**Background**

Fitters, grinders and demolition crews in shipyards and on building sites hold heavy tools at arm's length for whole shifts. We need an unpowered exoskeleton, worn from shoulders to soles, that carries the tool's weight past the wearer to the floor while he walks. The buyers are contractors who own the equipment and repair it in their own stores. About 100 will be made a year.

**Goals**

- Carry an 18 kg tool on a bought spring arm of 6.4 kg. At full reach their common centre of mass is 710 mm from the arm's pin.
- Let 12.5 kg of bought counterweights relieve the wearer's trunk as far as space allows.
- Stand upright under load without muscular effort.
- Allow at least: hip 95° forward and 15° back; leg 25° out and 10° in; toes turned 15° either way; knee 105°; foot 20° up and 35° down, with 10° of roll.
- Fit wearers of 1.60 to 1.90 m, with hips up to 380 mm wide in work clothes. Leg length is changed by hand, without tools.

**Constraints**

- The arm works on the wearer's right. Its hub is 55 mm high and turns on a vertical 12 mm pin.
- The weights slide on a 30 mm round bar and are held by 6 mm pins.
- Nothing may reach more than 550 mm behind the hip joints.
- Frame mass: 7.3 kg, without arm, tool and weights.
- Each leg must bear 1,100 N, and 160 N m sideways at the hip when the wearer stands on one leg.
- Grit, rain and sweat; no regular greasing.
- Wearing parts and fasteners must be ISO or DIN sizes from stock.
- This is a premium product: cost matters less than weight and reliability.
- The maker is a small equipment firm with general machining, sheet, tube, welding, printing and sewing work, and outside suppliers for castings, mouldings, forgings, heat treatment and coatings.

# The design

## What the frame has to carry

Tool and arm weigh 24.4 kg, or 240 N. At 710 mm that is 170 N m about the arm's pin, in whatever direction the arm points. With weights and frame, about 45 kg (445 N) stands on one leg at each step, so the 1,100 N in the brief allows 2.5 times the static load. The 160 N m sideways at the hip is the harder case, and it sizes the upper leg. It covers the weights and a tool held ahead: 240 N x 0.52 m + 125 N x 0.225 m = 153 N m. Straight out to the right, the tool makes 240 N x 1.23 m = 295 N m about the left hip, so the arm needs a stop against swinging out so far, which is not in the model yet.

## Keeping the tool still while the legs move

The tool's moment should cross no moving joint within the pelvis frame. A sideways hinge behind the pelvis would be easy to place, but the arm would hang beyond it: each side step would tilt the arm's pin, and the hinge would carry the tool's moment. I make the pelvis frame rigid instead and put all leg joints below it. From the top, each leg has a hip hinge, a sideways hinge 48 mm lower on the leg's own axis, and a twist joint.

The pelvis frame is a U. Two bent tubes run 38° up and back from the hips to a milled bridge. They are 6061, 35 x 3, with a section modulus of 2,225 mm³. I estimate 203 N m in the front barrel, which gives 91 MPa in the plain tube. The 30 x 2 tube of the legs (1,155 mm³) would see 176 MPa, and a cross hole could take that past the 275 MPa yield. Plugs of 7075 are bonded in at the holes.

The arm's coupling sits on the right hip bracket, on four M8 screws and two dowels. With the arm pointing straight out, the seat sees 180 N m and one screw takes about 5.5 kN.

## How much the weights can balance

The weights hang about 440 mm behind the hips: 125 N x 0.44 m = 55 N m. The arm's pin is 46 mm behind the hip, so at full reach the tool makes 240 N x 0.664 m = 159 N m about the hips. The wearer's trunk steadies the other 104 N m. Out to the right, the tool tips him by 240 N x 0.78 m = 187 N m, and the weights take off only 28. The boom is 30 x 1.5 tube and ends 508 mm behind the hips over its cap, or 522 at the deepest hip setting. Its end reaches up to 172 mm above the hips and swings further out as the wearer leans back, so there is no room for more: √(522² + 172²) = 550 mm. The weights swing out too. Their rear face stands up to 490 mm behind the hips and their axis 159 mm above, so a radius of 90 mm just fits: √(490² + 249²) = 550 mm. Weights more than 180 mm across must be pinned one hole further forward, which has room for 270 mm and costs 3 N m. A boom 20 mm shorter would catch fewer doorways but give 3 N m less, and the brief wants the room used.

## A knee that stands by itself

A latch would hold the load at any angle, but it needs a release that never fails in mid-stride. I use geometry. The knee pivot lies 18 mm behind the line from hip to ankle, so 1,100 N presses the straight knee onto its stop with 20 N m. I size the stop for 60 N m: at 26 mm from the pivot, a rubber pad of 15.8 x 19 sees 7.7 MPa. The price is that beyond about 5° of bend the wearer carries the load, as in ordinary walking. If his knee gives way he falls with 45 kg on him, so steps and stairs must first be tried on a safety line; should a knee fail there, the joint needs a damper that lets it sink only slowly under load and leaves the swinging leg free, which adds weight.

The thigh's eye turns between two cheeks screwed to a milled block. A round hood on the eye runs 1 mm under the block and fills the top of the knee as it bends.

## What each joint must bear

The wearer moves every axis, so there are no motors or reducers to size. The stops and bearings set the sizes.

- **Hip hinge:** free to turn. The 160 N m passes as a couple between two bushes 33 mm apart, 4.8 kN each. With the leg load, the worse one sees 31 MPa on 16 x 11.
- **Sideways hinge:** an acetal button 18 mm from the pin takes 8.9 kN, 28 MPa on its 20 mm face. The pin's reaction puts up to 41 MPa on the two 12 mm bushes; the leg load takes a little off.
- **Twist:** a 22 mm spindle in two polymer bushes. Its root sees about 146 N m, or 142 MPa before the effect of the fillet. A hardened cross pin in two slots stops it at 20° and keeps the leg on.
- **Ankle:** one 10 mm spherical bearing gives pitch and roll. Two crossed hinges would stand higher and weigh more.

## Fitting the wearer

Hip to knee and knee to ankle are each about a quarter of stature: 392 to 467 mm for the brief's range. Each limb is a 25 mm tube in a 30 mm tube, with eight holes at 12.7 mm. The thigh covers 380 to 468 mm and the shank 392 to 481 mm. A clamp alone could slip under 1,100 N, and a pin alone would rattle. I use both: a sprung pin carries the load, and a cam lever squeezes the tube onto an acetal sleeve.

With the leg at its longest, sideways bending in the thigh's inner tube is about 115 N m, or 150 MPa. The thigh's holes face the rear, near the neutral axis of that bending.

Between the stop buttons just below the hips there is 389 mm. A third hole on each side of the bridge widens that to 421 mm, with tools. Hip depth has three pinned positions.

## Foot and harness

A 4 mm plate of 7075 is stiff from the heel to the ball of the foot. A polycarbonate leaf carries on to the toe, and a moulded rubber tread lies under both. The back frame is a 2 mm hat section of 5052, held to the bridge by four M6 screws in rows 96 mm apart. The trunk's 104 N m puts about 1.1 kN on a row. Belt and back pad are screwed on from behind, so the nuts lie under foam.

## Making a hundred a year

This volume does not pay for die casting or forging. Most loaded fittings are 7075, milled from plate, with their round spigots and barrels turned afterwards. That asks for flat profiles and inside corners that a cutter can reach. Leg tubes are sawn and drilled 6061. Pivot pins are stainless 420, turned, hardened and ground. Shrouds and shin cuffs are printed in PA12, and one cuff turned over fits the other leg. Each cheek shape serves as the outer cheek of one knee and the inner cheek of the other. As drawn, only the treads need moulds.

Bushes, ankle bearings, quick-release pins, buckles and screws are bought. The pivot bushes are PTFE-lined and run dry. There are no cables or hoses.

## Putting it together and mending it

Bushes and bearings go into their fittings first. Then the twist joints are closed, the tubes are telescoped, and the end fittings are bonded and cross-pinned. Each knee is closed round the thigh's eye, and the foot is pinned on. The boom and hip tubes go into the bridge, the legs are hung, and the harness comes last.

In the store, a foot comes off with one pin, a leg with one pin and two spacers, and the back pad with four screws. The bonded tube ends are the weak point for repair: a bent tube is replaced together with its fitting.

## Check against the brief

- **18 kg tool:** to be tested. I estimate 220 MPa in the right hip bracket at its outermost hole, which a proof load and a fatigue run must confirm.
- **Relief of the trunk:** met, with the 125 N x 0.44 m = 55 N m that the space allows. The tool balances only with its loaded centre about 230 mm ahead of the hips; at full reach 104 N m stays on the trunk, and up to 187 - 28 = 159 with the tool out to the right.
- **Standing without effort:** met for the knees when straight, and lost beyond about 5° of bend. Hips and ankles turn freely, so the wearer keeps the balance. Missed for the trunk, which must steady what the weights do not balance. More weights are no cure: full reach would take 159 / 0.44 = 361 N of them, and with the tool set down they would pull him backward with 159 - 63 x 0.664 = 117 N m, even with the empty 63 N arm stretched out. The 12.5 kg balance the tool 55 / 240 = 0.23 m ahead of the hips: does the buyer want the reach cut to that, or will he leave the rest to the trunk?
- **Movement:** met one axis at a time, and at the ankle with the roll as well. Hip 110° and 20°, leg 30° and 12°, twist 20° each way, knee 120°, foot 26° and 41° with 12° of roll. A roll of 10° costs the foot about 5.5° of that, which leaves 26 - 5.5 = 20.5° up and 41 - 5.5 = 35.5° down. With the ankle eye's flanks at 25° and 40° it would stop half a degree short of the brief. In a wide side step the wearer's knee must take up some length, because the frame's hinge lies outboard of his own hip.
- **Stature and hand adjustment:** met, 380 to 468 and 392 to 481 mm.
- **Hip width:** met, 389 or 421 mm. The belt adds 10 mm a side, so the widest hips need the second setting.
- **Arm and weights:** met. 56 mm between the coupling's bush flanges, a 12 mm pin, a 30 mm boom and 6 mm pins.
- **Rear reach:** met only as drawn, 522 mm at the deepest hip setting, or 550 leaning back, with nothing to spare for tolerances. The boom must end 5 mm sooner behind its last hole, which costs no balance. Weights of about 180 mm across or more keep to this only one hole further forward.
- **Mass:** missed. The pieces add up to about 8.4 kg against 7.3. The stiff hip frame costs the most, and pockets and hollow pins win back only part of it. To lose 1.1 kg, the leg and hip tubes, sole plates and back frame have to go to carbon, which saves about 0.9 kg at equal thickness, and the milled fittings must lose the other 0.2, at a higher price. They must also make up for the carbon's metal inserts and for solid stock pins, so whether 7.3 kg is reached stays open until the new parts are weighed.
- **1,100 N and 160 N m on a leg:** to be tested. The stresses above stay below yield, but the 150 MPa in the thigh's inner tube returns at every step. With 6061's fatigue strength of 97 MPa and tensile strength of 310, 75/97 + 75/310 = 1.0 leaves nothing for holes: this tube needs a thicker wall or a stronger material. Notches and bonds need the proof load.
- **Grit, rain and sweat:** missed for rust, otherwise to be tested. Only the ankles have seals; the other pivots need them too if grit gets in. The ankle bearings, spring pins and shoulder screws would rust and must become stainless. Greasing: none, as bushes and bearings run dry.
- **Stock wearing parts:** partly missed. Bearings, bushes, screws and nuts are bought, but pivot, clevis, twist and lock pins, lock springs, spacers, pin, thrust and cam washers, guide plugs, sleeves, stop pads, buttons and treads are our own spares. Pivot, clevis and twist pins must give way to stock pins, and the twist pin, which then has no waist for its set screw, needs another lock to keep the leg on. Their sizes, heads and locks are still to be worked out. The 12 mm flanged bushes are drawn 10 long and must become the stock 9, which raises their 41 MPa to 46. Will the buyer take the rest from us?
- **100 a year:** met, with moulds for the treads only. In carbon, the hip tubes and the back frame need them too.
- **Cost:** not costed.

## What comes next

The model that follows has neither the carbon parts and lighter fittings nor the stock pins yet.

1. Proof loads and fatigue runs, before anyone wears the frame, then the knee trial: all hold up release.
2. Mass, pins, bushes, inner thigh tubes, the boom's end, the arm's stop, stainless parts, the grit and rain test and the buyer's two answers: hold it up too. Changed parts that carry load must pass the proof loads again.

design.py (build123d, millimetres) builds the pieces and their assembly, and ends with product, the parts list, where each made piece names the folder of its shop programs. Its other words: bodies: what moves as one, the first standing still; joins: how the copies of a body hold; joints: a tree, each at 0 in the pose drawn; flexible: thin and springy; stops: copies that meet at the end of a range; springs: their two ends; order: each copy with the way it comes from, and how far; show: about six seconds of the product at work; stands: false if it is held, hung or bolted down; bends: pressed aside as the other moves; carries: the load of its use; yearly: how many are made in a year; spec: the ratings, loads, sizes and flows of such a product; tools: tool points with their payload. Part 1 of 4:

FILE: design.py
"""Unpowered tool-carrying exoskeleton: the worn frame, without its spring arm and weights. It faces -y; the wearer's left is +x."""
import math

from build123d import *


LEFT, RIGHT = 1, -1

# Tubes and their fittings
OUTER_D, INNER_D, WALL, HIP_D, HIP_WALL = 30, 25, 2, 35, 3
OUTER_SPIGOT, INNER_SPIGOT, HIP_PLUG_D, SPIGOT_L = 25.75, 20.75, 28.75, 28  # bonded; they enter a drawn bore that is 0.2 small
OUTER_HOLLOW, INNER_HOLLOW = 20, 14
CROSS_PIN, CROSS_PIN_AT = 4, 14  # ISO 8752 spring pin, from the tube's end
STUB, RUN_OUT = 32, 1  # width of a fitting where its round collar begins, and how far that is turned into the head
LEAD, FORK_LEAD = 0.5, 1.5  # lead-in of bores and shaft ends, and at the crest of a fork
EDGE = 1  # chamfer of edges that show

# Pivots of the hips and knees
PIN_D, PIN_PLAY, PIN_HEAD, PIN_THREAD, PIN_THREAD_L, PIN_HEX = 12, 0.02, (16, 3), 8, 14.5, 6
FORK_GAP, CHEEK, HIP_CHEEK = 22, 6, 11
GRIP, HIP_GRIP = FORK_GAP + 2 * CHEEK, FORK_GAP + 2 * HIP_CHEEK
PIN_SHORT = 0.3  # at hip and ankle the shank ends early, and the nut clamps the spacers solid
PIN_PROUD = 0.1  # at the knee and the abduction hinge the nut seats on the shank, and cannot pinch the fork
RELIEF_W, SOCKET_DEPTH = 1.6, 5
# Pins: diameter, shank, head, thread, its length, key, depth of the hollow under the key
PIVOT_PIN = (PIN_D, GRIP + PIN_PROUD, PIN_HEAD, PIN_THREAD, PIN_THREAD_L, PIN_HEX, 30)
PIN_WASHER = (8.4, *PIN_HEAD)  # thick, to bridge the pin's hole
BUSH_D, BUSH_L, BUSH_FLANGE = 14, 9, (20, 1)  # wrapped flanged bush to ISO 3547
EYE_PLAY = 0.2  # along the pin, between the bushes' flanges and the fork
EYE_T = FORK_GAP - 2 * BUSH_FLANGE[1] - EYE_PLAY
PAD_T, PAD_SUNK, PAD_D, PAD_POCKET = 5, 4, 10, 12  # the hip's rear buffer: squeezed by a fifth, it lies wholly in its pocket
PAD_PROUD = PAD_T - PAD_SUNK
KNEE_PAD, KNEE_PAD_SUNK, PAD_PLAY = (16, 19), 1, 0.2  # it stands free of its shallow seat, and can bulge all round
BUTTON_HEAD, BUTTON_STEM, BUTTON_HOLE = (20, 3), (6, 5), 7  # the hard stop that carries the frame on one leg
TIGHT, SKIMMED = 0.09, 0.4  # the guide plug is pressed into a tube's end that is bored true
DOWEL, SLIP = 5, 0.03  # a dowel is pressed into one piece and slips into the other

# Ranges, degrees
ABDUCTION, ADDUCTION = 30, 12  # on its stop, the shoe stands under the middle of the body
HIP_FORWARD, HIP_BACK = 110, 20
TWIST, LEFT_TOE_IN = 20, 15
KNEE_BEND = 120
TOE_UP, TOE_DOWN, ANKLE_ROLL = 26, 41, ADDUCTION  # a foot that is rolled by 10 stops about 5.5 earlier
LEVER_OPEN = 197

# Foot and ankle
TREAD_T, PLATE_T, SOLE_RIM, POCKET_PLAY = 5, 4, 7, 0.3  # the plate lies in a pocket of the tread
PLATE_BACK, PLATE_FRONT = 90, 112  # it is stiff from the heel to the ball of the foot; the toe flexes
FOOT_IN = 62  # from the leg to the middle of the shoe
# circles that the tread's edge runs round: ahead of the ankle, outward, radius
SOLE = [(-76, -FOOT_IN, 46), (5, -412, -300), (108, -56, 70), (155, -70, 39), (120, -56, 56), (74, 38, -40), (23, 5, 18), (-23, 5, 18), (-81, 27, -40)]
TOE_AT, TOE_UNDER, TOE_SPRING, TOE_R, LEAF_T = 135, 122, 12, 80, 1  # where the top and the underside begin to rise
LEAF_LAP, PLATE_BEVEL = 24, 2  # the toe leaf lies in a rebate of the plate, whose front edge is bevelled toward the tread
LEAF_SCREWS = [(PLATE_FRONT - LEAF_LAP / 2, k * 38 - FOOT_IN) for k in (-1, 0, 1)]
GROOVE_W, GROOVE_DEPTH, GROOVE_FIRST, GROOVE_PITCH = 10, 2.5, -52, 18  # across the underside
GROOVE_LENGTHS = (66, 66, 66, 66, 66, 66, 70, 78, 88, 0, 90)  # none where the plate ends and the toe flexes
HEEL_BACK, HEEL_H, HEEL_T, HEEL_R, HEEL_FINGER, HEEL_PITCH, HEEL_BASE = 102, 54, 3, 11, 16, 34, 24
HEEL_BENDS = [(HEEL_BASE / 2 + 3 + HEEL_R * math.pi / 4, 0, 90, HEEL_R)]
HEEL_X = HEEL_R + HEEL_BASE / 2 + 3 - HEEL_BACK  # its base is screwed under the plate
HEEL_SCREWS = [(0, way * HEEL_PITCH / 2) for way in (1, -1)]
RIVET, HEAD_ROOM, TIP_ROOM = 4, 11, 5  # in the tread, for the screws' heads and tips
SINK = 2.24  # a countersink for ISO 10642, in diameters
ANKLE_Z = 105
ANKLE_T, ANKLE_GAP, ANKLE_R, ANKLE_FLOOR, ANKLE_WEB, ANKLE_BASE = 30, 20, 15, 17, 5, (64, 9)
ANKLE_H = ANKLE_Z - TREAD_T - PLATE_T
ANKLE_WAIST, ANKLE_FILLET = (-ANKLE_H + ANKLE_BASE[1], -22), 2
ANKLE_NOTCH = 26  # the base is cut back to the web between its two pairs of screws
ANKLE_SCREWS = [(x, z) for x in (-22, 22) for z in (-9, 9)]
BALL_BORE, BALL_SEAT, BALL_W, BALL_RING, BALL_D, BALL_LIP = 10, 19, 9, 6, 16, 17.5  # GE 10 C, ISO 12240-1
BALL_FIT = BALL_SEAT - 0.03
BALL_CLIP, BALL_GROOVE = (17.1, 19.9, 0.46), 0.6  # a retaining ring shuts the bearing in against the lip: bore, diameter, thickness; its groove's width
ANKLE_PIN_D, ANKLE_PIN_HEAD, ANKLE_THREAD, ANKLE_THREAD_L, ANKLE_HEX = 8, (14, 3), 6, 11, 4
ANKLE_PIN = (ANKLE_PIN_D, ANKLE_T - PIN_SHORT, ANKLE_PIN_HEAD, ANKLE_THREAD, ANKLE_THREAD_L, ANKLE_HEX, SOCKET_DEPTH + 1)
ANKLE_SPACER_D, ANKLE_SPACER_BORE, WIPER_D = 12.5, ANKLE_PIN_D + 0.05, 22
ANKLE_SPACER_L, ANKLE_NOSE = (ANKLE_GAP - BALL_W - 0.1) / 2, (BALL_BORE + 0.02, 4)  # its nose is pressed into the ball
ANKLE_COLLAR, ANKLE_SHOULDER = 28, 34  # heights above the pivot

# Telescopes
INDEX_D, INDEX_PITCH, INDEX_HOLES, INDEX_DISH = 6, 12.7, 8, 7.5  # each hole is dished for a fingertip
THIGH_OUT, SHANK_OUT, BOLT_HOLE = 0, 5 * INDEX_PITCH, INDEX_D + 0.1
SHANK_TUBE, SHANK_SLIDE, THIGH_TUBE, THIGH_SLIDE = 283, 190, 169, 190
SLEEVE_D, SLEEVE_L, SLEEVE_FLANGE, SLEEVE_BORE, SLEEVE_SLIT = 27, 24, 1, 25.1, 5
CLAMP_LIP, LIP_BORE, HIP_LIP_BORE = 1, INNER_D + 0.6, HIP_D + 0.6  # the clamp collar's lip shuts the sleeve in
SLIT_W, SLIT_L = 3, 30
# From the index holes round to the keeper. The shank's holes look outward; the thigh's look to the rear, out of the way of its sideways bending
KEEPER_TURN = {"Shank": 90, "Thigh": 0}
PLUG_D, PLUG_HEAD, PLUG_L, LOCK_AT, PLUG_HOLLOW = 25.7, 6, 32, 24, (14, 22)
LOCK_FLANGE, LOCK_BORE, LOCK_FLOOR, LOCK_TIP, LOCK_STEM, LOCK_TRAVEL = (8, 2), 8.2, 8, 18, 4.5, 7.7
LOCK_D, LOCK_POINT, LOCK_RAMP = INDEX_D - 0.1, 1, 35  # the nose is a blunt cone
LOCK_CONE = (LOCK_D - LOCK_POINT) / 2 * math.tan(math.radians(LOCK_RAMP))
LOCK_SEAT = math.sqrt(((INNER_D + SKIMMED) / 2 - WALL) ** 2 - (LOCK_FLANGE[0] / 2) ** 2)
LOCK_NOSE, LOCK_TAIL = LOCK_TIP - LOCK_SEAT, LOCK_SEAT + LOCK_FLOOR - LOCK_TRAVEL
SPRING_WIRE, SPRING_D, SPRING_COILS, SPRING_FREE = 0.7, 7, 6, 20
SPRING_FITTED = LOCK_SEAT - LOCK_FLANGE[1] + LOCK_FLOOR
# heights above the mouth of each outer tube: the top of its slide as it is set
COLLAR_PIN_AT, PLUG_FREE = 6, 1  # the twist collar's cross pin, from the tube's top; it stops the plug just past the first hole
THIGH_SET = THIGH_TUBE - COLLAR_PIN_AT - CROSS_PIN / 2 - PLUG_FREE - PLUG_HEAD - THIGH_OUT
SHANK_FREE = 1  # the clamp stops the ankle eye just past the first hole
SHANK_SET = SHANK_SLIDE - SHANK_OUT - SHANK_FREE - SLEEVE_FLANGE - CLAMP_LIP

# Quick-release clamps
CLAMP_D, CLAMP_BORE, CLAMP_H, CLAMP_EARS, CLAMP_BOLT, CLAMP_NOSE = 36, 30.05, 14, 16, 23.5, 30
NUT_SEAT = (8.1, 1.2)  # in each ear; it takes the nut by its flats, or the washer's pilot
KEEPER, KEEPER_SEAT, KEEPER_AT = 4, 19, 2.5  # a screw in the collar's back enters the tube's wall, and keeps the open clamp on
KEEPER_HOLE, KEEPER_IN = KEEPER + 0.2, CLAMP_H / 2 - CLAMP_LIP + KEEPER_AT
CAM_WASHER, CAM_R, CAM_THROW, CAM_PAST = (5.3, 11, 2.5), 7.5, 0.8, 10  # the cam closes 10 degrees past centre
CAM_X = CLAMP_EARS / 2 + CAM_WASHER[2] + CAM_R + CAM_THROW * math.cos(math.radians(CAM_PAST))
LEVER_L, LEVER_SLOT, LEVER_CROTCH = 52, 6.2, 6.5
HIP_GROW = 4.5  # the hip's collar is so much larger in radius, and each of its ears so much thicker
EYE_BOLT_L = {0: 35, HIP_GROW: 45}

# Knee, about its pivot: x to the rear, y up
KNEE_BEHIND, SHANK_AHEAD = 8, 22  # from the thigh's axis
SHANK_X = -KNEE_BEHIND - SHANK_AHEAD
KNEE_BOSS, KNEE_NECK, KNEE_COLLAR, KNEE_SHOULDER, KNEE_PAD_AT = 13, 28, 37, 42, 26
KNEE_FACE = -KNEE_BEHIND - KNEE_NECK / 2
HOOD_R, HOOD_END, HOOD_PLAY, HOOD_LIP = 40, 254, 1, 131  # the eye's hood is concentric with the pivot, and runs under the block's lip
KNEE_ROOT, KNEE_HOLLOW_L, KNEE_SET_BACK = 1, 18, PAD_T - KNEE_PAD_SUNK - HOOD_PLAY  # the eye's spigot is filleted and solid at its root; its hood ends so much early, for the pad
WINDOW_LAP, WINDOW_REACH = 0.5, 33  # the cheeks lap the window in the hood by so much at full bend; its far end, from the pivot
HOOD_SPOKE, POCKET_R = 6, 3.5  # between that window and the pad; the inside corners of pockets
BLOCK_WEB, BLOCK_VENT = 7, (9, (-22, -46.5))  # between the pockets in the block's faces; a hole under the hood, and its place
BLOCK_FRONT, BLOCK_TOP, BLOCK_COLLAR, BLOCK_SHOULDER = -58, 35, 66, 72
CHEEK_SCREWS, CHEEK_DOWELS = [(-49, 26), (-49, -22), (-31, -55)], [(2, -24), (-39, -39)]
CHEEK_R, CHEEK_BROW, CHEEK_POCKET, CHEEK_SINK = 22, (5, 16, 12), 4.5, 5 * SINK  # the brow is the round corner above the pivot
SHROUD_SCREWS, SHROUD_TAP, SHROUD_WALL, SHROUD_SEAT = (12, -6), (9, 12), 2, 5
# sections of the shroud: height, inner side at the front and beside the wearer's knee, outer side, front
SHROUD = [(38, -33, -23, 19, -72), (8, -37, -23.5, 20, -79), (-22, -36, -23, 20, -81), (-52, -31, -21.5, 20, -79), (-82, -25, -20, 19, -71), (-110, -20, -19, 19, -55)]
SCOOP_AT, SCOOP_R = -12, 60  # the hollow in its inner side
SHROUD_R, FINGER_ROOM = 16, 22  # its top ends so far ahead of the thigh

# Shin cuff, about the shank's axis: x outward, y to the rear
CUFF_BELOW, CUFF_H, CUFF_T = 143, 64, 4
CUFF_CENTRE, CUFF_R, CUFF_FROM, CUFF_TO, CUFF_TAB = (-86, 32), 74, -10, -110, 26
CUFF_EAR, CUFF_EAR_T, CUFF_EAR_L, CUFF_BOLT, CUFF_BOLT_Z = 48, 7, 45, 25, 18
CUFF_SLOT = (34.5, 5, 52)  # in the long ear: place, width, height; the calf strap's hook patch passes it
LINER_T, LINER_H, LINER_FROM = 6, 70, -14
LINER_R = CUFF_R - CUFF_T / 2 - LINER_T / 2
LINER_ARC = LINER_R * math.radians(LINER_FROM - CUFF_TO - 6)
LINER_BENDS = [(LINER_ARC / 2 + 4, 0, LINER_FROM - CUFF_TO - 6, LINER_R)]

# Twist joint
COLLAR_D, COLLAR_H, SOCKET_L = 34, 33, 25
TWIST_BUSH_D, TWIST_BUSH_L, HOUSING_BORE_L, HOUSING_DRILL = 25, 15, 50, 21
THRUST_D, THRUST_T = COLLAR_D - 2 * EDGE, 3  # a washer takes the leg's load, and keeps the lower bush off the spindle's fillet
SPINDLE_D, SPINDLE_L, SPINDLE_ROOT = 22, THRUST_T + HOUSING_BORE_L - 1, 2.5
TWIST_BORE, SOCKET_D = SPINDLE_D + 0.06, OUTER_D + 0.2
TWIST_HOLE, TWIST_SLOT, TWIST_LIFT = 7.5, 8, 0.15  # for the pin through the spindle; the slots that it swings in; its play when the leg hangs
TWIST_PIN, TWIST_WAIST = (TWIST_HOLE + 0.03, 32), (6, 5.2)  # hardened and pressed; a set screw stands in its waist
TWIST_PIN_Z = THRUST_T + HOUSING_BORE_L / 2 - (TWIST_SLOT - TWIST_PIN[0]) / 2 + TWIST_LIFT
SET_SCREW, SPINDLE_ACCESS, SPINDLE_HOLLOW = (5, 8), (8, 13), (14, 14)  # the hole up to the screw: diameter and top; the hollow in the tip: diameter and depth

# Abduction hinge, under the hip's and on the leg's axis, so that the hip frame and the tool stay still while a leg swings
ABDUCTION_BELOW, ABDUCTION_R, ABDUCTION_FLOOR, BUTTON_AT = 48, 15, 16, 18
EAR_FACE, LEDGE = ABDUCTION_FLOOR - BUTTON_HEAD[1], BUTTON_AT + BUTTON_HEAD[0] / 2  # the fork's floor reaches out over the whole button
HOUSING_D, HOUSING_STUB, HOUSING_NECK, HOUSING_L = COLLAR_D, COLLAR_D + 1, 18, 73.5  # the barrel, and its ends below the pivot

# Hip
LEG_X, SLOPE, SLOPE_L = 225, 38, 240
CLEVIS_R, CLEVIS_FLOOR, HIP_PAD_AT, FORK_ROOT = 22, 23, 11, 1
HIP_BUSH = (16, 18, HIP_CHEEK, 24, 1)  # ISO 3547, one in each cheek: bore, diameter, length, flange and its thickness
HIP_BOSS, HIP_ARM_T, HIP_STUB, NECK_FILLET = 16, 20, 43, 3
HIP_SPACER_L, HIP_SPACER_FLANGE = (HIP_GRIP - HIP_ARM_T) / 2 + HIP_BUSH[4] + 0.1, 1.5  # the journals, clamped on the bracket; the clevis floats 0.2 between them
HIP_STACK = HIP_ARM_T + 2 * (HIP_SPACER_L + HIP_SPACER_FLANGE)
HIP_PIN = (PIN_D, HIP_STACK - PIN_SHORT, PIN_HEAD, PIN_THREAD, PIN_THREAD_L, PIN_HEX, 42)
MOUNT_AT, MOUNT_PITCH, MOUNT_DOWEL = 58, (28, 20), 6  # four M8 and two dowels
MOUNT_FACE, MOUNT_W, MOUNT_STEP, MOUNT_BEVEL, MOUNT_DOWEL_IN = 28, 36, 13, 9, 8  # the raised seat on the right bracket
MOUNT_SCREWS = [(a * MOUNT_PITCH[0] / 2, b * MOUNT_PITCH[1] / 2) for a in (-1, 1) for b in (-1, 1)]
MOUNT_DOWELS = [(0, b * MOUNT_PITCH[1] / 2) for b in (-1, 1)]
COUPLING_T, LUG_GAP, LUG_T, LUG_R, LUG_FILLET, LUG_ROOT, LUG_AT = 14, 58, 10, 13, 6.5, 3, (0, 42)  # for the arm's clevis pin
COUPLING_DOWEL_IN = MOUNT_DOWEL_IN + 1  # blind holes on both sides shut the dowels in
CLEVIS_PIN_HEAD, CLEVIS_PIN_BORE, E_CLIP = (18, 4), 6, (9, 18.5, 1.1)  # DIN 6799 9
CLIP_AT, CLIP_GROOVE = LUG_GAP + 2 * LUG_T + 0.3, E_CLIP[2] + 0.05
CLEVIS_PIN_D, CLEVIS_PIN_L = PIN_D - 0.05, CLIP_AT + 6
BEND_R = 2 * HIP_D

# Hip depth, along the slope: the tube slides in the bracket's barrel. A quick-release pin in one of three holes keys it, and the lever takes out the play
DEPTH_D, DEPTH_BORE, DEPTH_FROM, DEPTH_FLOOR, HIP_MOUTH, HIP_SLIT_L = 42, HIP_D + 0.1, 25, 33, 128, 24
MOUTH_D, MOUTH_L = OUTER_D + 2 * HIP_GROW, CLAMP_H + 4
KEYED_D, KEYED_END = 46, 95  # the barrel is thicker round the pin's holes, with flats
DEPTH_PIN, DEPTH_PITCH, DEPTH_PIN_AT, DEPTH_GRIP, DEPTH_BALL = 10, 18, 13, 45, (3, 0.5)  # the pin's hole, from the tube's end; its ball: diameter, height
PLUG_FLANGE, FRONT_PLUG, REAR_PLUG = (HIP_D - 1, 1), (26, 20), (40, 18)  # a plug is bonded into each end of a hip tube, and bears its holes: length, bore
DEPTH_HOLES = [DEPTH_FLOOR + 1 + PLUG_FLANGE[1] + DEPTH_PIN_AT + k * DEPTH_PITCH for k in range(3)]
DEPTH_SET = DEPTH_HOLES[1]
HIP_LEG = SLOPE_L - DEPTH_SET + DEPTH_PIN_AT  # the hip tube's sloping leg, to its corner

# Two shoulder screws in reamed holes key each hip tube to the bridge; a third hole makes the frame one step wider
KEY_D, KEY_THREAD, KEY_HEAD, KEY_L, KEY_THREAD_L, KEY_PITCH = 8, 6, (13, 5.5), 45, 11, 16
BRIDGE_KEYS = [33 + k * KEY_PITCH for k in range(3)]  # from the middle of the bridge

# Bridge behind the pelvis: a block with a slit barrel for each hip tube
BRIDGE_W, BRIDGE_T, BRIDGE_EAR, BRIDGE_EAR_T, BRIDGE_ROW, BRIDGE_ROOT = 48, 45, 6, 12, 48, 2
BARREL_D, BARREL_BORE, BARREL_FLOOR, BARREL_SLIT, BARREL_END = 44, HIP_D + 0.1, 18, 28, 76
HIP_SPAN = LEG_X - BARREL_FLOOR - 1 - PLUG_FLANGE[1]  # the hip tube's cross leg, from its corner
BRIDGE_SCREWS = [(a * (BRIDGE_W / 2 - BRIDGE_EAR), b * BRIDGE_ROW) for a in (-1, 1) for b in (-1, 1)]
BOOM_SEAT, BOOM_VENT, BOOM_WALL = 2 * CROSS_PIN_AT, 26, 1.5
BOOM_L, BOOM_HOLES, BOOM_FIRST, BOOM_PITCH, BOOM_PINS = 320, 9, 95, 25, (5, 8)  # the weights hang between its two pins, up to 440 behind the hips

# Spigots: diameter, length, the collar's diameter and height, hollow, and its depth if it ends before the collar
KNEE_SPIGOT = (INNER_SPIGOT, SPIGOT_L, INNER_D, KNEE_SHOULDER - KNEE_COLLAR, INNER_HOLLOW, KNEE_HOLLOW_L)
BLOCK_SPIGOT = (OUTER_SPIGOT, SPIGOT_L, OUTER_D, BLOCK_SHOULDER - BLOCK_COLLAR, OUTER_HOLLOW)
ANKLE_SPIGOT = (INNER_SPIGOT, SPIGOT_L, OUTER_D, ANKLE_SHOULDER - ANKLE_COLLAR, INNER_HOLLOW)

# Heights above the floor
SHANK_MOUTH = ANKLE_Z + ANKLE_SHOULDER + SHANK_OUT + SHANK_FREE + SLEEVE_FLANGE + CLAMP_LIP
KNEE_Z = SHANK_MOUTH + SHANK_TUBE + BLOCK_SHOULDER
THIGH_MOUTH = KNEE_Z + KNEE_SHOULDER + THIGH_SLIDE - THIGH_SET
TWIST_Z = THIGH_MOUTH + THIGH_TUBE + COLLAR_H - SOCKET_L
HIP_Z = TWIST_Z + THRUST_T + HOUSING_L + ABDUCTION_BELOW
BRIDGE_Y, BRIDGE_Z = SLOPE_L * math.cos(math.radians(SLOPE)), HIP_Z + SLOPE_L * math.sin(math.radians(SLOPE))

# Back frame and harness, about the bridge's height
BACK_TOP, BACK_BOTTOM, BACK_W, BACK_FOOT_W, BACK_T = 380, -165, 116, 116, 2
SPINE_W, SPINE_DEPTH, SPINE_ANGLE, SPINE_R = 52, 22, 75, 2  # a hat section: the flat of its crown, its depth, and its four bends
SPINE_VENT, SPINE_VENTS, BACK_WAIST = (70, 34), (-112, 136, 218, 300), 92  # slots in the crown; the flanges are narrow between their screws
BACK_Y = BRIDGE_Y - BRIDGE_T / 2 - SPINE_DEPTH - BACK_T
SPINE_PLATE, SPINE_SLOT = (SPINE_W, 2 * BRIDGE_ROW + 16, 3), 84  # spreads the bridge's screws over the whole crown; the slot between them
# Belt and back pad are screwed on from behind, into clinch nuts that lie under their foam
FLANGE_X, BELT_ROWS, PAD_ROWS = 47, (-52, -142), (36, 360)
BELT_SCREWS, PAD_SCREWS = ([(side * FLANGE_X, y) for y in rows for side in (LEFT, RIGHT)] for rows in (BELT_ROWS, PAD_ROWS))
PAD_BAR, CLINCH, CLINCH_ROOM = (110, 20, 1.5), (5.4, 0.9, 7.9, 2), 9  # an M4 nut: its shank and its body
PAD_SPACER = (4.3, 10, 10)  # in the belt's foam, so that each screw clamps solid
SPACER_HOLE = PAD_SPACER[1] + 0.2
SKIN, BINDING, TAPE = 1, 8, 0.4  # nylon on the foam; the binding is a tape, folded over the edge and sewn through
BELT_T, BELT_L, BELT_TOP, BELT_BOTTOM, BELT_TIP = 10, 358, -27, -181, (-86, -5)
BELT_PLATE, BELT_WINDOW, LUMBAR_PAD, LUMBAR_AT = (128, 112, 1.5), (84, 74), (124, 128, 10), -97
BACK_PAD_T, BACK_PAD_W, BACK_PAD_TOP, BACK_PAD_FLARE = 12, 126, 386, 110
WEB_T, LOOP_R, LOOP_TURN, LOOP_TAIL = 2, 4, 194, 22  # webbing, and its sewn loop round a buckle's bar
LOOP_ARC, TURN_ARC = LOOP_R * math.radians(LOOP_TURN), LOOP_R * math.pi
BELT_WEB, FOOT_WEB, LEG_WEB, SHOULDER_WEB, BELT_SEAM = 50, 50, 38, 25, 30
SHOULDER_W, SHOULDER_TIP, SHOULDER_T, SHOULDER_L, LADDER_AT = 56, 40, 8, 500, 8
SHOULDER_AT, SHOULDER_SEWN = (29, 366), 75  # each strap is box-stitched on the back pad's lining, below this point
STRAP_PAD, STRAP_FOAM = (88, 74), 8  # foam between two faces of nylon
HOOK_PATCH, HOOK_SEAT = (120, 50), 130  # the calf strap is as wide as the hook tape over the seat's length
LOOP_TAPE = (30, 330)  # from the rivet; it runs on to the hook's seat, so that the strap closes on calves of 300 to 420
DOUBLER = 44  # a second layer of webbing under the calf strap's rivet
PULL_TAB = (100, 6)
FOOT_STRAP_AT, FOOT_STRAP_SKEW, FOOT_SCREWS = (62, -10), -99, (22, 88)

# How the soft pieces hang. A bend: place along the flat, slant of its line, angle, radius at the middle of the sheet
BELT_BENDS = [(-150, 0, 88, 110), (150, 0, 88, 110), (268, 12, -38, 40)]
SHOULDER_BENDS = {LEFT: [(35, 28, 143, 10), (75, 46, 56, 10), (203, -60, -71, 30), (377, 56, -25, 105)], RIGHT: [(56, -1, 182, 24), (157, 3, -12, 200), (286, -6, 14, 300)]}
LADDER_TURN = {LEFT: 180, RIGHT: 0}
SHOULDER_STRAP_L, SHOULDER_TAIL = 486, {LEFT: 180, RIGHT: 130}
SHOULDER_STRAP_BENDS = {LEFT: [(37, -27, -146, 8), (89, -56, 23, 16), (259, 52, 54, 7)], RIGHT: [(158, 6, -170, 10), (283, -15, 25, 27), (329, -8, -30, 6)]}
BELT_STRAP_L, BELT_TAIL, BELT_STRAP_SLOPE = 170, 50, {LEFT: 5, RIGHT: 9}
BELT_STRAP_BENDS = {LEFT: [(58, -35, 17, 6), (112, 36, -165, 8)], RIGHT: [(31, 39, -24, 7), (100, -34, 80, 32)]}
CALF_STRAP_L, CALF_PAD_AT, HOOK_AT, CALF_DROOP = 510, 80, 400, {LEFT: 75, RIGHT: -20}
CALF_BENDS = {LEFT: [(203, 58, -90, 24), (316, 0, 118, 8), (482, 0, 15, 15)], RIGHT: [(141, -15, 118, 8), (186, 26, -156, 8)]}
FOOT_STRAP_L, FOOT_BUCKLE_AT, INSTEP_PAD_AT = 290, 112, -122  # the pad lies under the buckle
FOOT_RISE = [(-66, 0, 50, 14), (-12, 0, 85, 10)]
FOOT_BENDS = {LEFT: [(118, 0, 28, 12), (166, 0, -42, 30)], RIGHT: [(128, 0, 50, 8), (154, 0, -110, 8), (186, 0, 60, 8)]}

# Washers to ISO 7089, and ISO 7092 for M8: bore, diameter, thickness; spring pins: length by what they pass through
WASHERS = {4: (4.3, 9, 0.8), 6: (6.4, 12, 1.6), 8: (8.4, 15, 1.6)}
SPRING_PINS = {OUTER_D: 30, INNER_D: 24, COLLAR_D: 35, BRIDGE_T: 45}  # in a slide it stays under the surface, to pass the sleeve

MIN_Z, MAX_Z = (Align.CENTER, Align.CENTER, Align.MIN), (Align.CENTER, Align.CENTER, Align.MAX)
UP, DOWN = (0, 0, 1), (0, 0, -1)
OVER, ACROSS = Rot(0, 180, 0), Rot(0, 90, 0)  # upside down; z along x


# ---------------------------------------------------------------- sketching

def on(angle, out, along=0, centre=(0, 0)):
    """The point that lies so far out at an angle."""
    c, s = math.cos(math.radians(angle)), math.sin(math.radians(angle))
    return centre[0] + out * c - along * s, centre[1] + out * s + along * c


def contour(*circles):
    """A face whose edge runs anticlockwise round circles (x, y, r) as a belt runs round pulleys; r is 0 at a corner and negative in a hollow."""
    runs, edges = [], []
    for (x0, y0, r0), (x1, y1, r1) in zip(circles, circles[1:] + circles[:1]):
        way = math.atan2(y1 - y0, x1 - x0) - math.asin(round((r1 - r0) / math.hypot(x1 - x0, y1 - y0), 12))
        right = Vector(math.sin(way), -math.cos(way))
        runs.append((Vector(x0, y0) + right * r0, Vector(x1, y1) + right * r1, Vector(math.cos(way), math.sin(way))))
    for (a, b, ahead), (c, *_) in zip(runs, runs[1:] + runs[:1]):
        if (b - a).length > 1e-4:
            edges.append(Edge.make_line(a, b))
        if (c - b).length > 1e-4:
            edges.append(Edge.make_tangent_arc(b, ahead, c))
    return Face(Wire(edges))


def blend(angle, aside, apart, r):
    """A circle of a contour that lies so far to the left of a ray, and so far from the origin: it blends a straight flank into an arc."""
    return *on(angle, math.sqrt(apart ** 2 - aside ** 2), aside), r


def both_sides(*circles):
    """The circles of an outline's right half, from the bottom up, and those of its left half."""
    return (*circles, *((-x, y, r) for x, y, r in circles[::-1] if x))


def half_section(points, plane=Plane.XZ):
    """The face (radius, height) that a round piece is revolved from."""
    return plane * Face(Wire.make_polygon(points))


def lead_in(d, z, way, size=LEAD):
    """The cone that chamfers a bore's mouth at height z; way is 1 where the mouth looks up."""
    return Solid.revolve(half_section([(0, z), (d / 2 + size, z), (d / 2 - size, z - 2 * size * way), (0, z - 2 * size * way)]), 360, Axis.Z)


def spigot_profile(d, length, collar_d, collar_h):
    """(radius, height) of a spigot from its tip to the foot of its collar; the tube's end stands at height 0."""
    return [(d / 2 - EDGE, length), (d / 2, length - EDGE), (d / 2, 0), (collar_d / 2, 0), (collar_d / 2, -collar_h)]


def spigot(plane, d, length, collar_d, collar_h, hollow, deep=None):
    """A hollow spigot on its collar, along the plane's normal."""
    floor = length - (deep or length)
    inside = [(0, -collar_h), (0, floor - 0.3 * hollow), (hollow / 2, floor), (hollow / 2, length)]
    return plane * Solid.revolve(half_section(spigot_profile(d, length, collar_d, collar_h) + inside), 360, Axis.Z)


def run_out(plane, d, length, collar_d, collar_h, *hollow):
    """What the turning tool takes off the head, beyond the collar's foot."""
    return plane * Pos(0, 0, -collar_h - RUN_OUT) * ring(collar_d, 2 * STUB, RUN_OUT)


def rim(part, d, centre):
    """The round edges of a diameter about a centre."""
    return [e for e in part.edges().filter_by(GeomType.CIRCLE) if abs(2 * e.radius - d) < 0.01 and (e.arc_center - centre).length < 0.01]


def fork_lead(gap, crest):
    """The V that chamfers a fork's mouth: x across the gap, y up to the crest."""
    return contour(*both_sides((gap / 2, crest - FORK_LEAD, 0), (gap / 2 + 2 * FORK_LEAD, crest + FORK_LEAD, 0)))


def rod(d, centre, way, length=50):
    """What a drill takes out: a cylinder about its middle."""
    return Solid.make_cylinder(d / 2, length, Plane(Vector(centre) - Vector(way) * (length / 2), z_dir=way))


def across(flat, line):
    """Where a line (the Y axis of a location) crosses a flat."""
    return sorted((flat & line * Edge.make_line((0, -500), (0, 500))).edges(), key=lambda e: e.center().Y)


def fold(x, slant, angle, radius, share=1):
    """How a bend, or a share of it, moves the flat beyond it; a positive angle folds up."""
    line, arc, up = Location((x, 0, 0), (0, 0, slant)), radius * math.radians(abs(angle)), math.copysign(radius, angle)
    return line * Pos(-arc / 2, 0, up) * Rot(0, -angle * share, 0) * Pos(arc / 2 - share * arc, 0, -up) * line.inverse()


def laid(bends, x):
    """Where the part of a flat at x comes to lie, when the part at 0 stays."""
    place = Location()
    for bend in [b for b in bends if x < b[0] < 0][::-1]:
        place = place * fold(*bend).inverse()
    for bend in [b for b in bends if 0 < b[0] < x]:
        place = place * fold(*bend)
    return place


def rolled(flat, t, bends, e=0):
    """The solids of a flat of thickness t about z = e, bent along X with the sheet at z = 0."""
    rest, place, solids, low, high = flat, laid(bends, -math.inf), [], Vector(0, 0, e - t / 2), Vector(0, 0, e + t / 2)
    for x, slant, angle, radius in bends:
        arc = radius * math.radians(abs(angle))
        steps = max(4, math.ceil(abs(angle) / 12), math.ceil(arc / 8))
        lines = [Location((x, 0, 0), (0, 0, slant)) * Pos((k / steps - 0.5) * arc, 0, 0) for k in range(steps + 1)]
        ends = [[sorted((e @ 0, e @ 1), key=lambda v: v.Y) for e in across(flat, line)] for line in lines]
        for arm in zip(*ends):
            solids.append(Solid.make_loft([place * fold(x, slant, angle, radius, k / steps) * Wire.make_polygon([a + low, b + low, b + high, a + high]) for k, (a, b) in enumerate(arm)]))
        if before := rest & lines[0] * Pos(-1000, 0) * Face.make_rect(2000, 2000):
            solids += [place * Pos(low) * Solid.extrude(face, high - low) for face in before.faces()]
        rest, place = rest & lines[-1] * Pos(1000, 0) * Face.make_rect(2000, 2000), place * fold(x, slant, angle, radius)
    return solids + [place * Pos(low) * Solid.extrude(face, high - low) for face in rest.faces()]


def layer(bends, e):
    """The bends of a layer that lies e above the middle of a sheet, and how far each end of its flat moves."""
    moved, shift = [], {-1: Vector(), 1: Vector()}
    for x, slant, angle, radius in sorted(bends, key=lambda b: abs(b[0])):
        way, normal, longer = (1 if x > 0 else -1), Vector(on(slant, 1)), -e * math.radians(angle)
        moved.append((x + (shift[way].dot(normal) + way * longer / 2) / normal.X, slant, angle, radius - e * math.copysign(1, angle)))
        shift[way] += normal * (way * longer)
    return sorted(moved), shift


def soft(flat, t, bends=(), e=0):
    with BuildPart() as piece:
        add(rolled(flat, t, bends, e))
    return piece.part


def turned(profile):
    with BuildPart() as piece:
        revolve(half_section(profile), Axis.Z)
    return piece.part


def ring(bore, d, t):
    return turned([(bore / 2, 0), (d / 2, 0), (d / 2, t), (bore / 2, t)])


# ---------------------------------------------------------------- bridge and hip frame; x across, y up, z to the rear

def bridge_outline(end=BARREL_END):
    """The block with its four ears, and the stubs that the barrels are turned from."""
    half, stub, r = BRIDGE_W / 2, BRIDGE_T / 2, 6.5
    upper = [(end, stub, 0), (half + r, stub + r, -r), (half - BRIDGE_EAR, BRIDGE_ROW, BRIDGE_EAR), (half - 2 * BRIDGE_EAR - r, stub + BRIDGE_ROOT + r, -r)]
    return contour(*both_sides(*[(x, -y, radius) for x, y, radius in upper[::-1]], *upper))


def barrel_profile():
    """(radius, distance from the middle), from the mouth to the root."""
    r = BARREL_D / 2
    return [(r - EDGE, BARREL_END), (r, BARREL_END - EDGE), (r, BRIDGE_W / 2 + RUN_OUT)]


def make_bridge():
    root = BRIDGE_W / 2 + RUN_OUT
    with BuildPart() as bridge:
        extrude(bridge_outline(), amount=BRIDGE_T / 2, both=True)
        Box(2 * root, 200, 100, mode=Mode.INTERSECT)
        with BuildSketch(Plane.YZ):
            with Locations(*[(way * (BRIDGE_T / 2 + 25), BRIDGE_EAR_T - BRIDGE_T / 2 + 25) for way in (1, -1)]):
                RectangleRounded(50, 50, BRIDGE_ROOT)
        extrude(amount=50, both=True, mode=Mode.SUBTRACT)
        with Locations(Rot(0, 90, 0), Rot(0, -90, 0)):
            add(turned([(0, BARREL_END), *barrel_profile(), (0, root)]))
            add([rod(BARREL_BORE, (0, 0, BARREL_END), (0, 0, 1), 2 * (BARREL_END - BARREL_FLOOR)), lead_in(BARREL_BORE, BARREL_END, 1)], mode=Mode.SUBTRACT)
        with Locations(*[(side * BARREL_END, 0) for side in (LEFT, RIGHT)]):
            Box(2 * (BARREL_END - BARREL_SLIT), SLIT_W, BRIDGE_T, mode=Mode.SUBTRACT)
        add([rod(KEY_D, (side * x, 0, 0), (0, 1, 0)) for x in BRIDGE_KEYS for side in (LEFT, RIGHT)], mode=Mode.SUBTRACT)
        with Locations((0, 0, BRIDGE_T / 2)):
            CounterBoreHole(BOOM_VENT / 2, SOCKET_D / 2, BOOM_SEAT)
        add([lead_in(SOCKET_D, BRIDGE_T / 2, 1), rod(CROSS_PIN, (0, 0, BRIDGE_T / 2 - CROSS_PIN_AT), (0, 1, 0))], mode=Mode.SUBTRACT)
        with Locations(*BRIDGE_SCREWS):
            Hole(3)
    return bridge.part


def hip_tube_holes(side):
    """Diameter, middle and direction of the cross holes; the tube's corner is its origin, and it lies in the XY plane."""
    return [(DEPTH_PIN, (0, DEPTH_SET - SLOPE_L, 0), (0, 0, 1))] + [(KEY_D, (side * (x - LEG_X), 0, 0), (0, *on(90 - SLOPE, 1))) for x in BRIDGE_KEYS[:2]]


def make_hip_tube(side):
    with BuildPart() as tube:
        with BuildLine():
            FilletPolyline((0, -HIP_LEG), (0, 0), (-side * HIP_SPAN, 0), radius=BEND_R)
        with BuildSketch(Plane.XZ.offset(HIP_LEG)):
            Circle(HIP_D / 2)
            Circle(HIP_D / 2 - HIP_WALL, mode=Mode.SUBTRACT)
        sweep()
        add([rod(*hole) for hole in hip_tube_holes(side)], mode=Mode.SUBTRACT)
    return tube.part


def make_left_hip_tube():
    return make_hip_tube(LEFT)


def make_right_hip_tube():
    return make_hip_tube(RIGHT)


def hip_plug_profile(length):
    """From the plug's tip; the tube's end stands at height 0."""
    r, (flange, t) = HIP_PLUG_D / 2, PLUG_FLANGE
    return [(r - EDGE, length), (r, length - EDGE), (r, 0), (flange / 2, 0), (flange / 2, -t)]


def hip_plug(length, bore, d, holes):
    with BuildPart() as plug:
        revolve(half_section([(bore / 2, length), *hip_plug_profile(length), (bore / 2, -PLUG_FLANGE[1])]), Axis.Z)
        add([rod(d, (0, 0, z), (1, 0, 0)) for z in holes], mode=Mode.SUBTRACT)
    return plug.part


def rear_plug_holes():
    return [x - LEG_X + HIP_SPAN for x in BRIDGE_KEYS[:2]]


def make_front_plug():
    return hip_plug(*FRONT_PLUG, DEPTH_PIN, [DEPTH_PIN_AT])


def make_rear_plug():
    return hip_plug(*REAR_PLUG, KEY_D, rear_plug_holes())


def hip_bracket_outline(end=HIP_MOUTH):
    """x runs up the slope. The two flanks beside the boss land on the clevis at the ends of the hip's range."""
    rear, front, half = HIP_BACK - 90 - SLOPE, 270 - HIP_FORWARD - SLOPE, HIP_STUB / 2
    pad = CLEVIS_FLOOR - PAD_PROUD
    edge = [(DEPTH_FROM + 2, half + 10, -10), (end, half, 0)]
    return contour((0, 0, HIP_BOSS), (*on(rear, pad - 2, 6), 2), (*on(rear, pad - 3, 17), 3), *[(x, -y, r) for x, y, r in edge], *edge[::-1],
                   (*on(front, CLEVIS_FLOOR - 3, -16), 3), (*on(front, CLEVIS_FLOOR - 2, -7), 2))


def depth_profile(side):
    """(radius, distance from the pivot) of what is turned, from the mouth: the left barrel as a whole, and the right one as far as the coupling's seat."""
    mouth, step = MOUTH_D / 2, HIP_MOUTH - MOUTH_L
    neck = [(mouth - LEAD, HIP_MOUTH), (mouth, HIP_MOUTH - LEAD), (mouth, step), (DEPTH_D / 2, step - 3), (DEPTH_D / 2, KEYED_END + 2), (KEYED_D / 2, KEYED_END)]
    return neck + [(KEYED_D / 2, DEPTH_FROM - NECK_FILLET)] * (side == LEFT)


def hip_bracket(side):
    """A flat eye for the hip's pin, on a barrel for the hip tube. The right one has the coupling's seat on its outer side, toward -z."""
    half, profile = HIP_STUB / 2, depth_profile(side)
    with BuildPart() as bracket:
        extrude(hip_bracket_outline(), amount=half, both=True)
        if side == RIGHT:
            extrude(hip_bracket_outline(), amount=-MOUNT_FACE)
            with BuildSketch(Plane.YZ.offset(DEPTH_FROM - NECK_FILLET)):
                with Locations(*[(way * (MOUNT_W / 2 + 10), -MOUNT_STEP - 10) for way in (1, -1)]):
                    RectangleRounded(20, 20, NECK_FILLET)
                with Locations(*[(way * half, half) for way in (1, -1)]):
                    RegularPolygon(MOUNT_BEVEL, 4)
            extrude(amount=HIP_MOUTH, both=True, mode=Mode.SUBTRACT)
        with BuildSketch(Plane.XZ):
            with Locations(*[(DEPTH_FROM - 30, way * (HIP_ARM_T / 2 + 15)) for way in (1, -1)]):
                RectangleRounded(60, 30, NECK_FILLET)
        extrude(amount=HIP_STUB, both=True, mode=Mode.SUBTRACT)
        with Locations(ACROSS):
            add(turned([*profile, (HIP_STUB, profile[-1][1]), (HIP_STUB, HIP_MOUTH)]), mode=Mode.SUBTRACT)
            add([rod(DEPTH_BORE, (0, 0, HIP_MOUTH), UP, 2 * (HIP_MOUTH - DEPTH_FLOOR)), lead_in(DEPTH_BORE, HIP_MOUTH, 1)], mode=Mode.SUBTRACT)
        Hole(PIN_D / 2)
        add([lead_in(PIN_D, way * HIP_ARM_T / 2, way) for way in (1, -1)], mode=Mode.SUBTRACT)
        add([rod(DEPTH_PIN, (x, 0, 0), (0, 1, 0)) for x in DEPTH_HOLES], mode=Mode.SUBTRACT)
        add(rod(KEEPER_HOLE, (HIP_MOUTH - KEEPER_IN, half, 0), (0, 1, 0), half), mode=Mode.SUBTRACT)
        with BuildSketch(Plane.XZ):
            with Locations((HIP_MOUTH, 0)):
                SlotOverall(2 * HIP_SLIT_L, SLIT_W)
        extrude(amount=HIP_STUB, mode=Mode.SUBTRACT)
        if side == RIGHT:
            add([rod(8, (MOUNT_AT + x, y, -MOUNT_FACE), UP, 2 * MOUNT_FACE) for x, y in MOUNT_SCREWS], mode=Mode.SUBTRACT)
            add([rod(MOUNT_DOWEL, (MOUNT_AT + x, y, -MOUNT_FACE), UP, 2 * MOUNT_DOWEL_IN) for x, y in MOUNT_DOWELS], mode=Mode.SUBTRACT)
    return bracket.part


def make_left_hip_bracket():
    return hip_bracket(LEFT)


def make_right_hip_bracket():
    return hip_bracket(RIGHT)


def on_coupling(points):
    """The bracket's hole pattern on the coupling, whose x points forward and y up."""
    return [on(180 - SLOPE, x, y) for x, y in points]


def coupling_outline():
    x, y, (front, _, _, rear) = LUG_AT[0], LUG_GAP / 2 + LUG_T - 3, on_coupling(MOUNT_SCREWS)
    return contour((*rear, 11), (x - LUG_R + 1, -y, 3), (x + LUG_R - 1, -y, 3), (*front, 11), (x + LUG_R - 1, y, 3), (x - LUG_R + 1, y, 3))


def lug_outline():
    """A lug seen along its pin: x forward, y away from the bracket."""
    (x, out), half = LUG_AT, 45
    circles = both_sides((half, -1, 0), (half, COUPLING_T, 0), (LUG_R + LUG_FILLET, COUPLING_T + LUG_FILLET, -LUG_FILLET), (0, out, LUG_R))
    return Pos(x, 0) * contour(*circles)


def make_arm_coupling():
    with BuildPart() as coupling:
        extrude(coupling_outline(), amount=LUG_AT[1] + LUG_R + 1)
        extrude(Plane.XZ * lug_outline(), amount=LUG_GAP, both=True, mode=Mode.INTERSECT)
        with BuildSketch(Plane.YZ):
            with Locations((0, COUPLING_T + 50)):
                RectangleRounded(LUG_GAP, 100, LUG_ROOT)
        extrude(amount=50, both=True, mode=Mode.SUBTRACT)
        add(rod(BUSH_D, (LUG_AT[0], 0, LUG_AT[1]), (0, 1, 0), 100), mode=Mode.SUBTRACT)
        with Locations(*[(x, y, COUPLING_T) for x, y in on_coupling(MOUNT_SCREWS)]):
            CounterSinkHole(4.5, 8 * SINK / 2, counter_sink_angle=90)
        add([rod(MOUNT_DOWEL + SLIP, (x, y, 0), UP, 2 * COUPLING_DOWEL_IN) for x, y in on_coupling(MOUNT_DOWELS)], mode=Mode.SUBTRACT)
    return coupling.part


def clevis_pin_profile(stock=0):
    r, (head, h) = CLEVIS_PIN_D / 2 + stock, CLEVIS_PIN_HEAD
    return [(r - EDGE, -CLEVIS_PIN_L), (r, EDGE - CLEVIS_PIN_L), (r, 0), (head / 2, 0), (head / 2, h - EDGE), (head / 2 - EDGE, h)]


def make_clevis_pin():
    with BuildPart() as pin:
        revolve(half_section([(CLEVIS_PIN_BORE / 2, -CLEVIS_PIN_L), *clevis_pin_profile(), (CLEVIS_PIN_BORE / 2, CLEVIS_PIN_HEAD[1])]), Axis.Z)
        add(Pos(0, 0, -CLIP_AT - CLIP_GROOVE) * ring(E_CLIP[0], CLEVIS_PIN_HEAD[0], CLIP_GROOVE), mode=Mode.SUBTRACT)
    return pin.part


def boom_holes():
    return [BOOM_FIRST + k * BOOM_PITCH for k in range(BOOM_HOLES)]


def tube(d, length, holes=(), bored=0, wall=WALL):
    """A tube along z from 0; holes: (diameter, height) through both walls along x; its top is bored so deep."""
    with BuildPart() as piece:
        Cylinder(d / 2, length, align=MIN_Z)
        Hole(d / 2 - wall)
        if bored:
            with Locations((0, 0, length)):
                Cylinder((d + SKIMMED) / 2 - WALL, bored, align=MAX_Z, mode=Mode.SUBTRACT)
        for size, z in holes:
            add(rod(size, (0, 0, z), (1, 0, 0)), mode=Mode.SUBTRACT)
    return piece.part


def make_boom():
    return tube(OUTER_D, BOOM_L, [(CROSS_PIN, BOOM_SEAT - CROSS_PIN_AT), *[(BOLT_HOLE, z) for z in boom_holes()]], wall=BOOM_WALL)


# ---------------------------------------------------------------- pivots

def pin_profile(d, length, head, thread, thread_l, stock=0):
    """(radius, height) of a shoulder pin from its tip to the top of its head."""
    r, shoulder, tip = (d - PIN_PLAY) / 2 + stock, -length, -length - thread_l
    return [(thread / 2 - EDGE, tip), (thread / 2, tip + EDGE), (thread / 2, shoulder), (r - LEAD, shoulder), (r, shoulder + LEAD), (r, 0), (head[0] / 2, 0), (head[0] / 2, head[1] - EDGE), (head[0] / 2 - EDGE, head[1])]


def shoulder_pin(d, length, head, thread, thread_l, key, hollow):
    profile = pin_profile(d, length, head, thread, thread_l)
    floor = head[1] - hollow
    with BuildPart() as pin:
        revolve(half_section([(0, profile[0][1]), *profile, (key / 2, head[1]), (key / 2, floor), (0, floor - 0.3 * key)]), Axis.Z)
        add(Pos(0, 0, -length - RELIEF_W) * ring(0.78 * thread, d, RELIEF_W), mode=Mode.SUBTRACT)
        with BuildSketch(Plane.XY.offset(head[1])):
            RegularPolygon(key / 2 + 0.03, 6, major_radius=False)
        extrude(amount=-SOCKET_DEPTH, mode=Mode.SUBTRACT)
    return pin.part


def make_pivot_pin():
    return shoulder_pin(*PIVOT_PIN)


def make_hip_pin():
    return shoulder_pin(*HIP_PIN)


def make_ankle_pin():
    return shoulder_pin(*ANKLE_PIN)


def make_pin_washer():
    return ring(*PIN_WASHER)


def hip_spacer_profile():
    """From the end that lies on the bracket."""
    r, flange, top = (HIP_BUSH[0] - PIN_PLAY) / 2, HIP_BUSH[3] / 2, HIP_SPACER_L + HIP_SPACER_FLANGE
    return [(r - 0.3, 0), (r, EDGE), (r, HIP_SPACER_L), (flange, HIP_SPACER_L), (flange, top)]


def make_hip_spacer():
    bore, profile = (PIN_D + SLIP) / 2, hip_spacer_profile()
    return turned([(bore, 0), *profile, (bore, profile[-1][1])])

def ankle_spacer_profile():
    """From the tip of its nose; the shoulder lies on the ball at height 0."""
    (nose, length), r = ANKLE_NOSE, ANKLE_SPACER_D / 2
    return [(nose / 2 - 0.3, -length), (nose / 2, LEAD - length), (nose / 2, 0), (r, 0), (r, ANKLE_SPACER_L - LEAD), (r - LEAD, ANKLE_SPACER_L)]


def make_ankle_spacer():
    return turned([(ANKLE_SPACER_BORE / 2, -ANKLE_NOSE[1]), *ankle_spacer_profile(), (ANKLE_SPACER_BORE / 2, ANKLE_SPACER_L)])


def disc(d, bore=0):
    with BuildSketch() as flat:
        Circle(d / 2)
        if bore:
            Circle(bore / 2, mode=Mode.SUBTRACT)
    return flat.sketch


def make_stop_pad():
    return soft(disc(PAD_D), PAD_T)


def knee_pad_flat():
    return pad_flat(KNEE_PAD[0] - PAD_PLAY, KNEE_PAD[1], 1)


def make_knee_pad():
    return soft(knee_pad_flat(), PAD_T)


def button_profile():
    """From the tip of its stem; the head lies on the ear at height 0."""
    r, (head, h), length = (BUTTON_STEM[0] + TIGHT) / 2, BUTTON_HEAD, BUTTON_STEM[1]
    return [(r - LEAD, -length), (r, LEAD - length), (r, 0), (head / 2, 0), (head / 2, h)]


def make_stop_button():
    return turned([(0, -BUTTON_STEM[1]), *button_profile(), (0, BUTTON_HEAD[1])])


# ---------------------------------------------------------------- thigh; milled fittings have x to the rear, y up and the pivot along z

def clevis_outline():
    """Seen along the hip's pin."""
    return contour(*both_sides((GRIP / 2, -ABDUCTION_BELOW - ABDUCTION_R - 0.5, 0), (GRIP / 2 + 20, ABDUCTION_FLOOR - ABDUCTION_BELOW, -20), (0, 0, CLEVIS_R)))


def clevis_front():
    """Seen along the abduction pin."""
    half, floor, r = HIP_GRIP / 2, ABDUCTION_FLOOR - ABDUCTION_BELOW, 7.5
    ledge = [(LEDGE - 2, floor, 2), (LEDGE - 2, floor + 4, 2), (half + r, floor + 17, -r)]
    return Plane.ZY * contour(*both_sides((0, -ABDUCTION_BELOW, ABDUCTION_R), *ledge, (half, CLEVIS_R + 1, 0)))


def make_hip_clevis():
    """Two forks at right angles: the upper takes the hip bracket, and the lower the twist housing's eye."""
    lower = Pos(0, -ABDUCTION_BELOW)
    with BuildPart() as clevis:
        extrude(clevis_outline(), amount=LEDGE + 1, both=True)
        extrude(clevis_front(), amount=CLEVIS_R + 1, both=True, mode=Mode.INTERSECT)
        with BuildSketch(Plane.YZ):
            with Locations((50 - CLEVIS_FLOOR, 0)):
                RectangleRounded(100, FORK_GAP, FORK_ROOT)
        extrude(amount=50, both=True, mode=Mode.SUBTRACT)
        Hole(HIP_BUSH[1] / 2)
        add([lead_in(HIP_BUSH[1], way * HIP_GRIP / 2, way) for way in (1, -1)], mode=Mode.SUBTRACT)
        add(rod(PAD_POCKET, (HIP_PAD_AT, -CLEVIS_FLOOR, 0), (0, 1, 0), 2 * PAD_SUNK), mode=Mode.SUBTRACT)
        with BuildSketch():
            with Locations(lower * Pos(0, ABDUCTION_FLOOR - 50)):
                RectangleRounded(FORK_GAP, 100, FORK_ROOT)
        extrude(amount=50, both=True, mode=Mode.SUBTRACT)
        extrude(lower * Rot(0, 0, 180) * fork_lead(FORK_GAP, ABDUCTION_R), amount=HIP_GRIP, both=True, mode=Mode.SUBTRACT)
        with Locations(lower * Rot(0, 90, 0)):
            add([rod(PIN_D, (0, 0, 0), (0, 0, 1)), *[lead_in(PIN_D, way * GRIP / 2, way) for way in (1, -1)]], mode=Mode.SUBTRACT)
    return clevis.part


def housing_outline(end=HOUSING_NECK):
    """x points inboard. The ear's button meets the floor of the fork as the leg goes in, and the other flank as it goes out."""
    inward, outward, half = 90 - ADDUCTION, 90 + ABDUCTION, HOUSING_STUB / 2
    return contour((-half, -end, 0), (half, -end, 0), (half + 10, -HOUSING_NECK, -10), (*on(inward, EAR_FACE - 6, 3 - LEDGE), 3), (*on(inward, EAR_FACE - 1, 1 - LEDGE), 1),
                   (*on(inward, EAR_FACE - 10, 3), 10), (*on(outward, ABDUCTION_FLOOR - 2, 8), 2), (*on(outward, ABDUCTION_FLOOR - 2, 12), 2), (-half - 7.5, -8, -7.5))


def housing_profile():
    """(radius, distance below the pivot), from the barrel's mouth."""
    return [(HOUSING_D / 2 - EDGE, HOUSING_L), (HOUSING_D / 2, HOUSING_L - EDGE), (HOUSING_D / 2, HOUSING_NECK)]


def twist_slot():
    """Half the length of the slots, whose ends stop the pin."""
    return on(TWIST, TWIST_PIN[1] / 2 - LEAD, TWIST_PIN[0] / 2)[1]
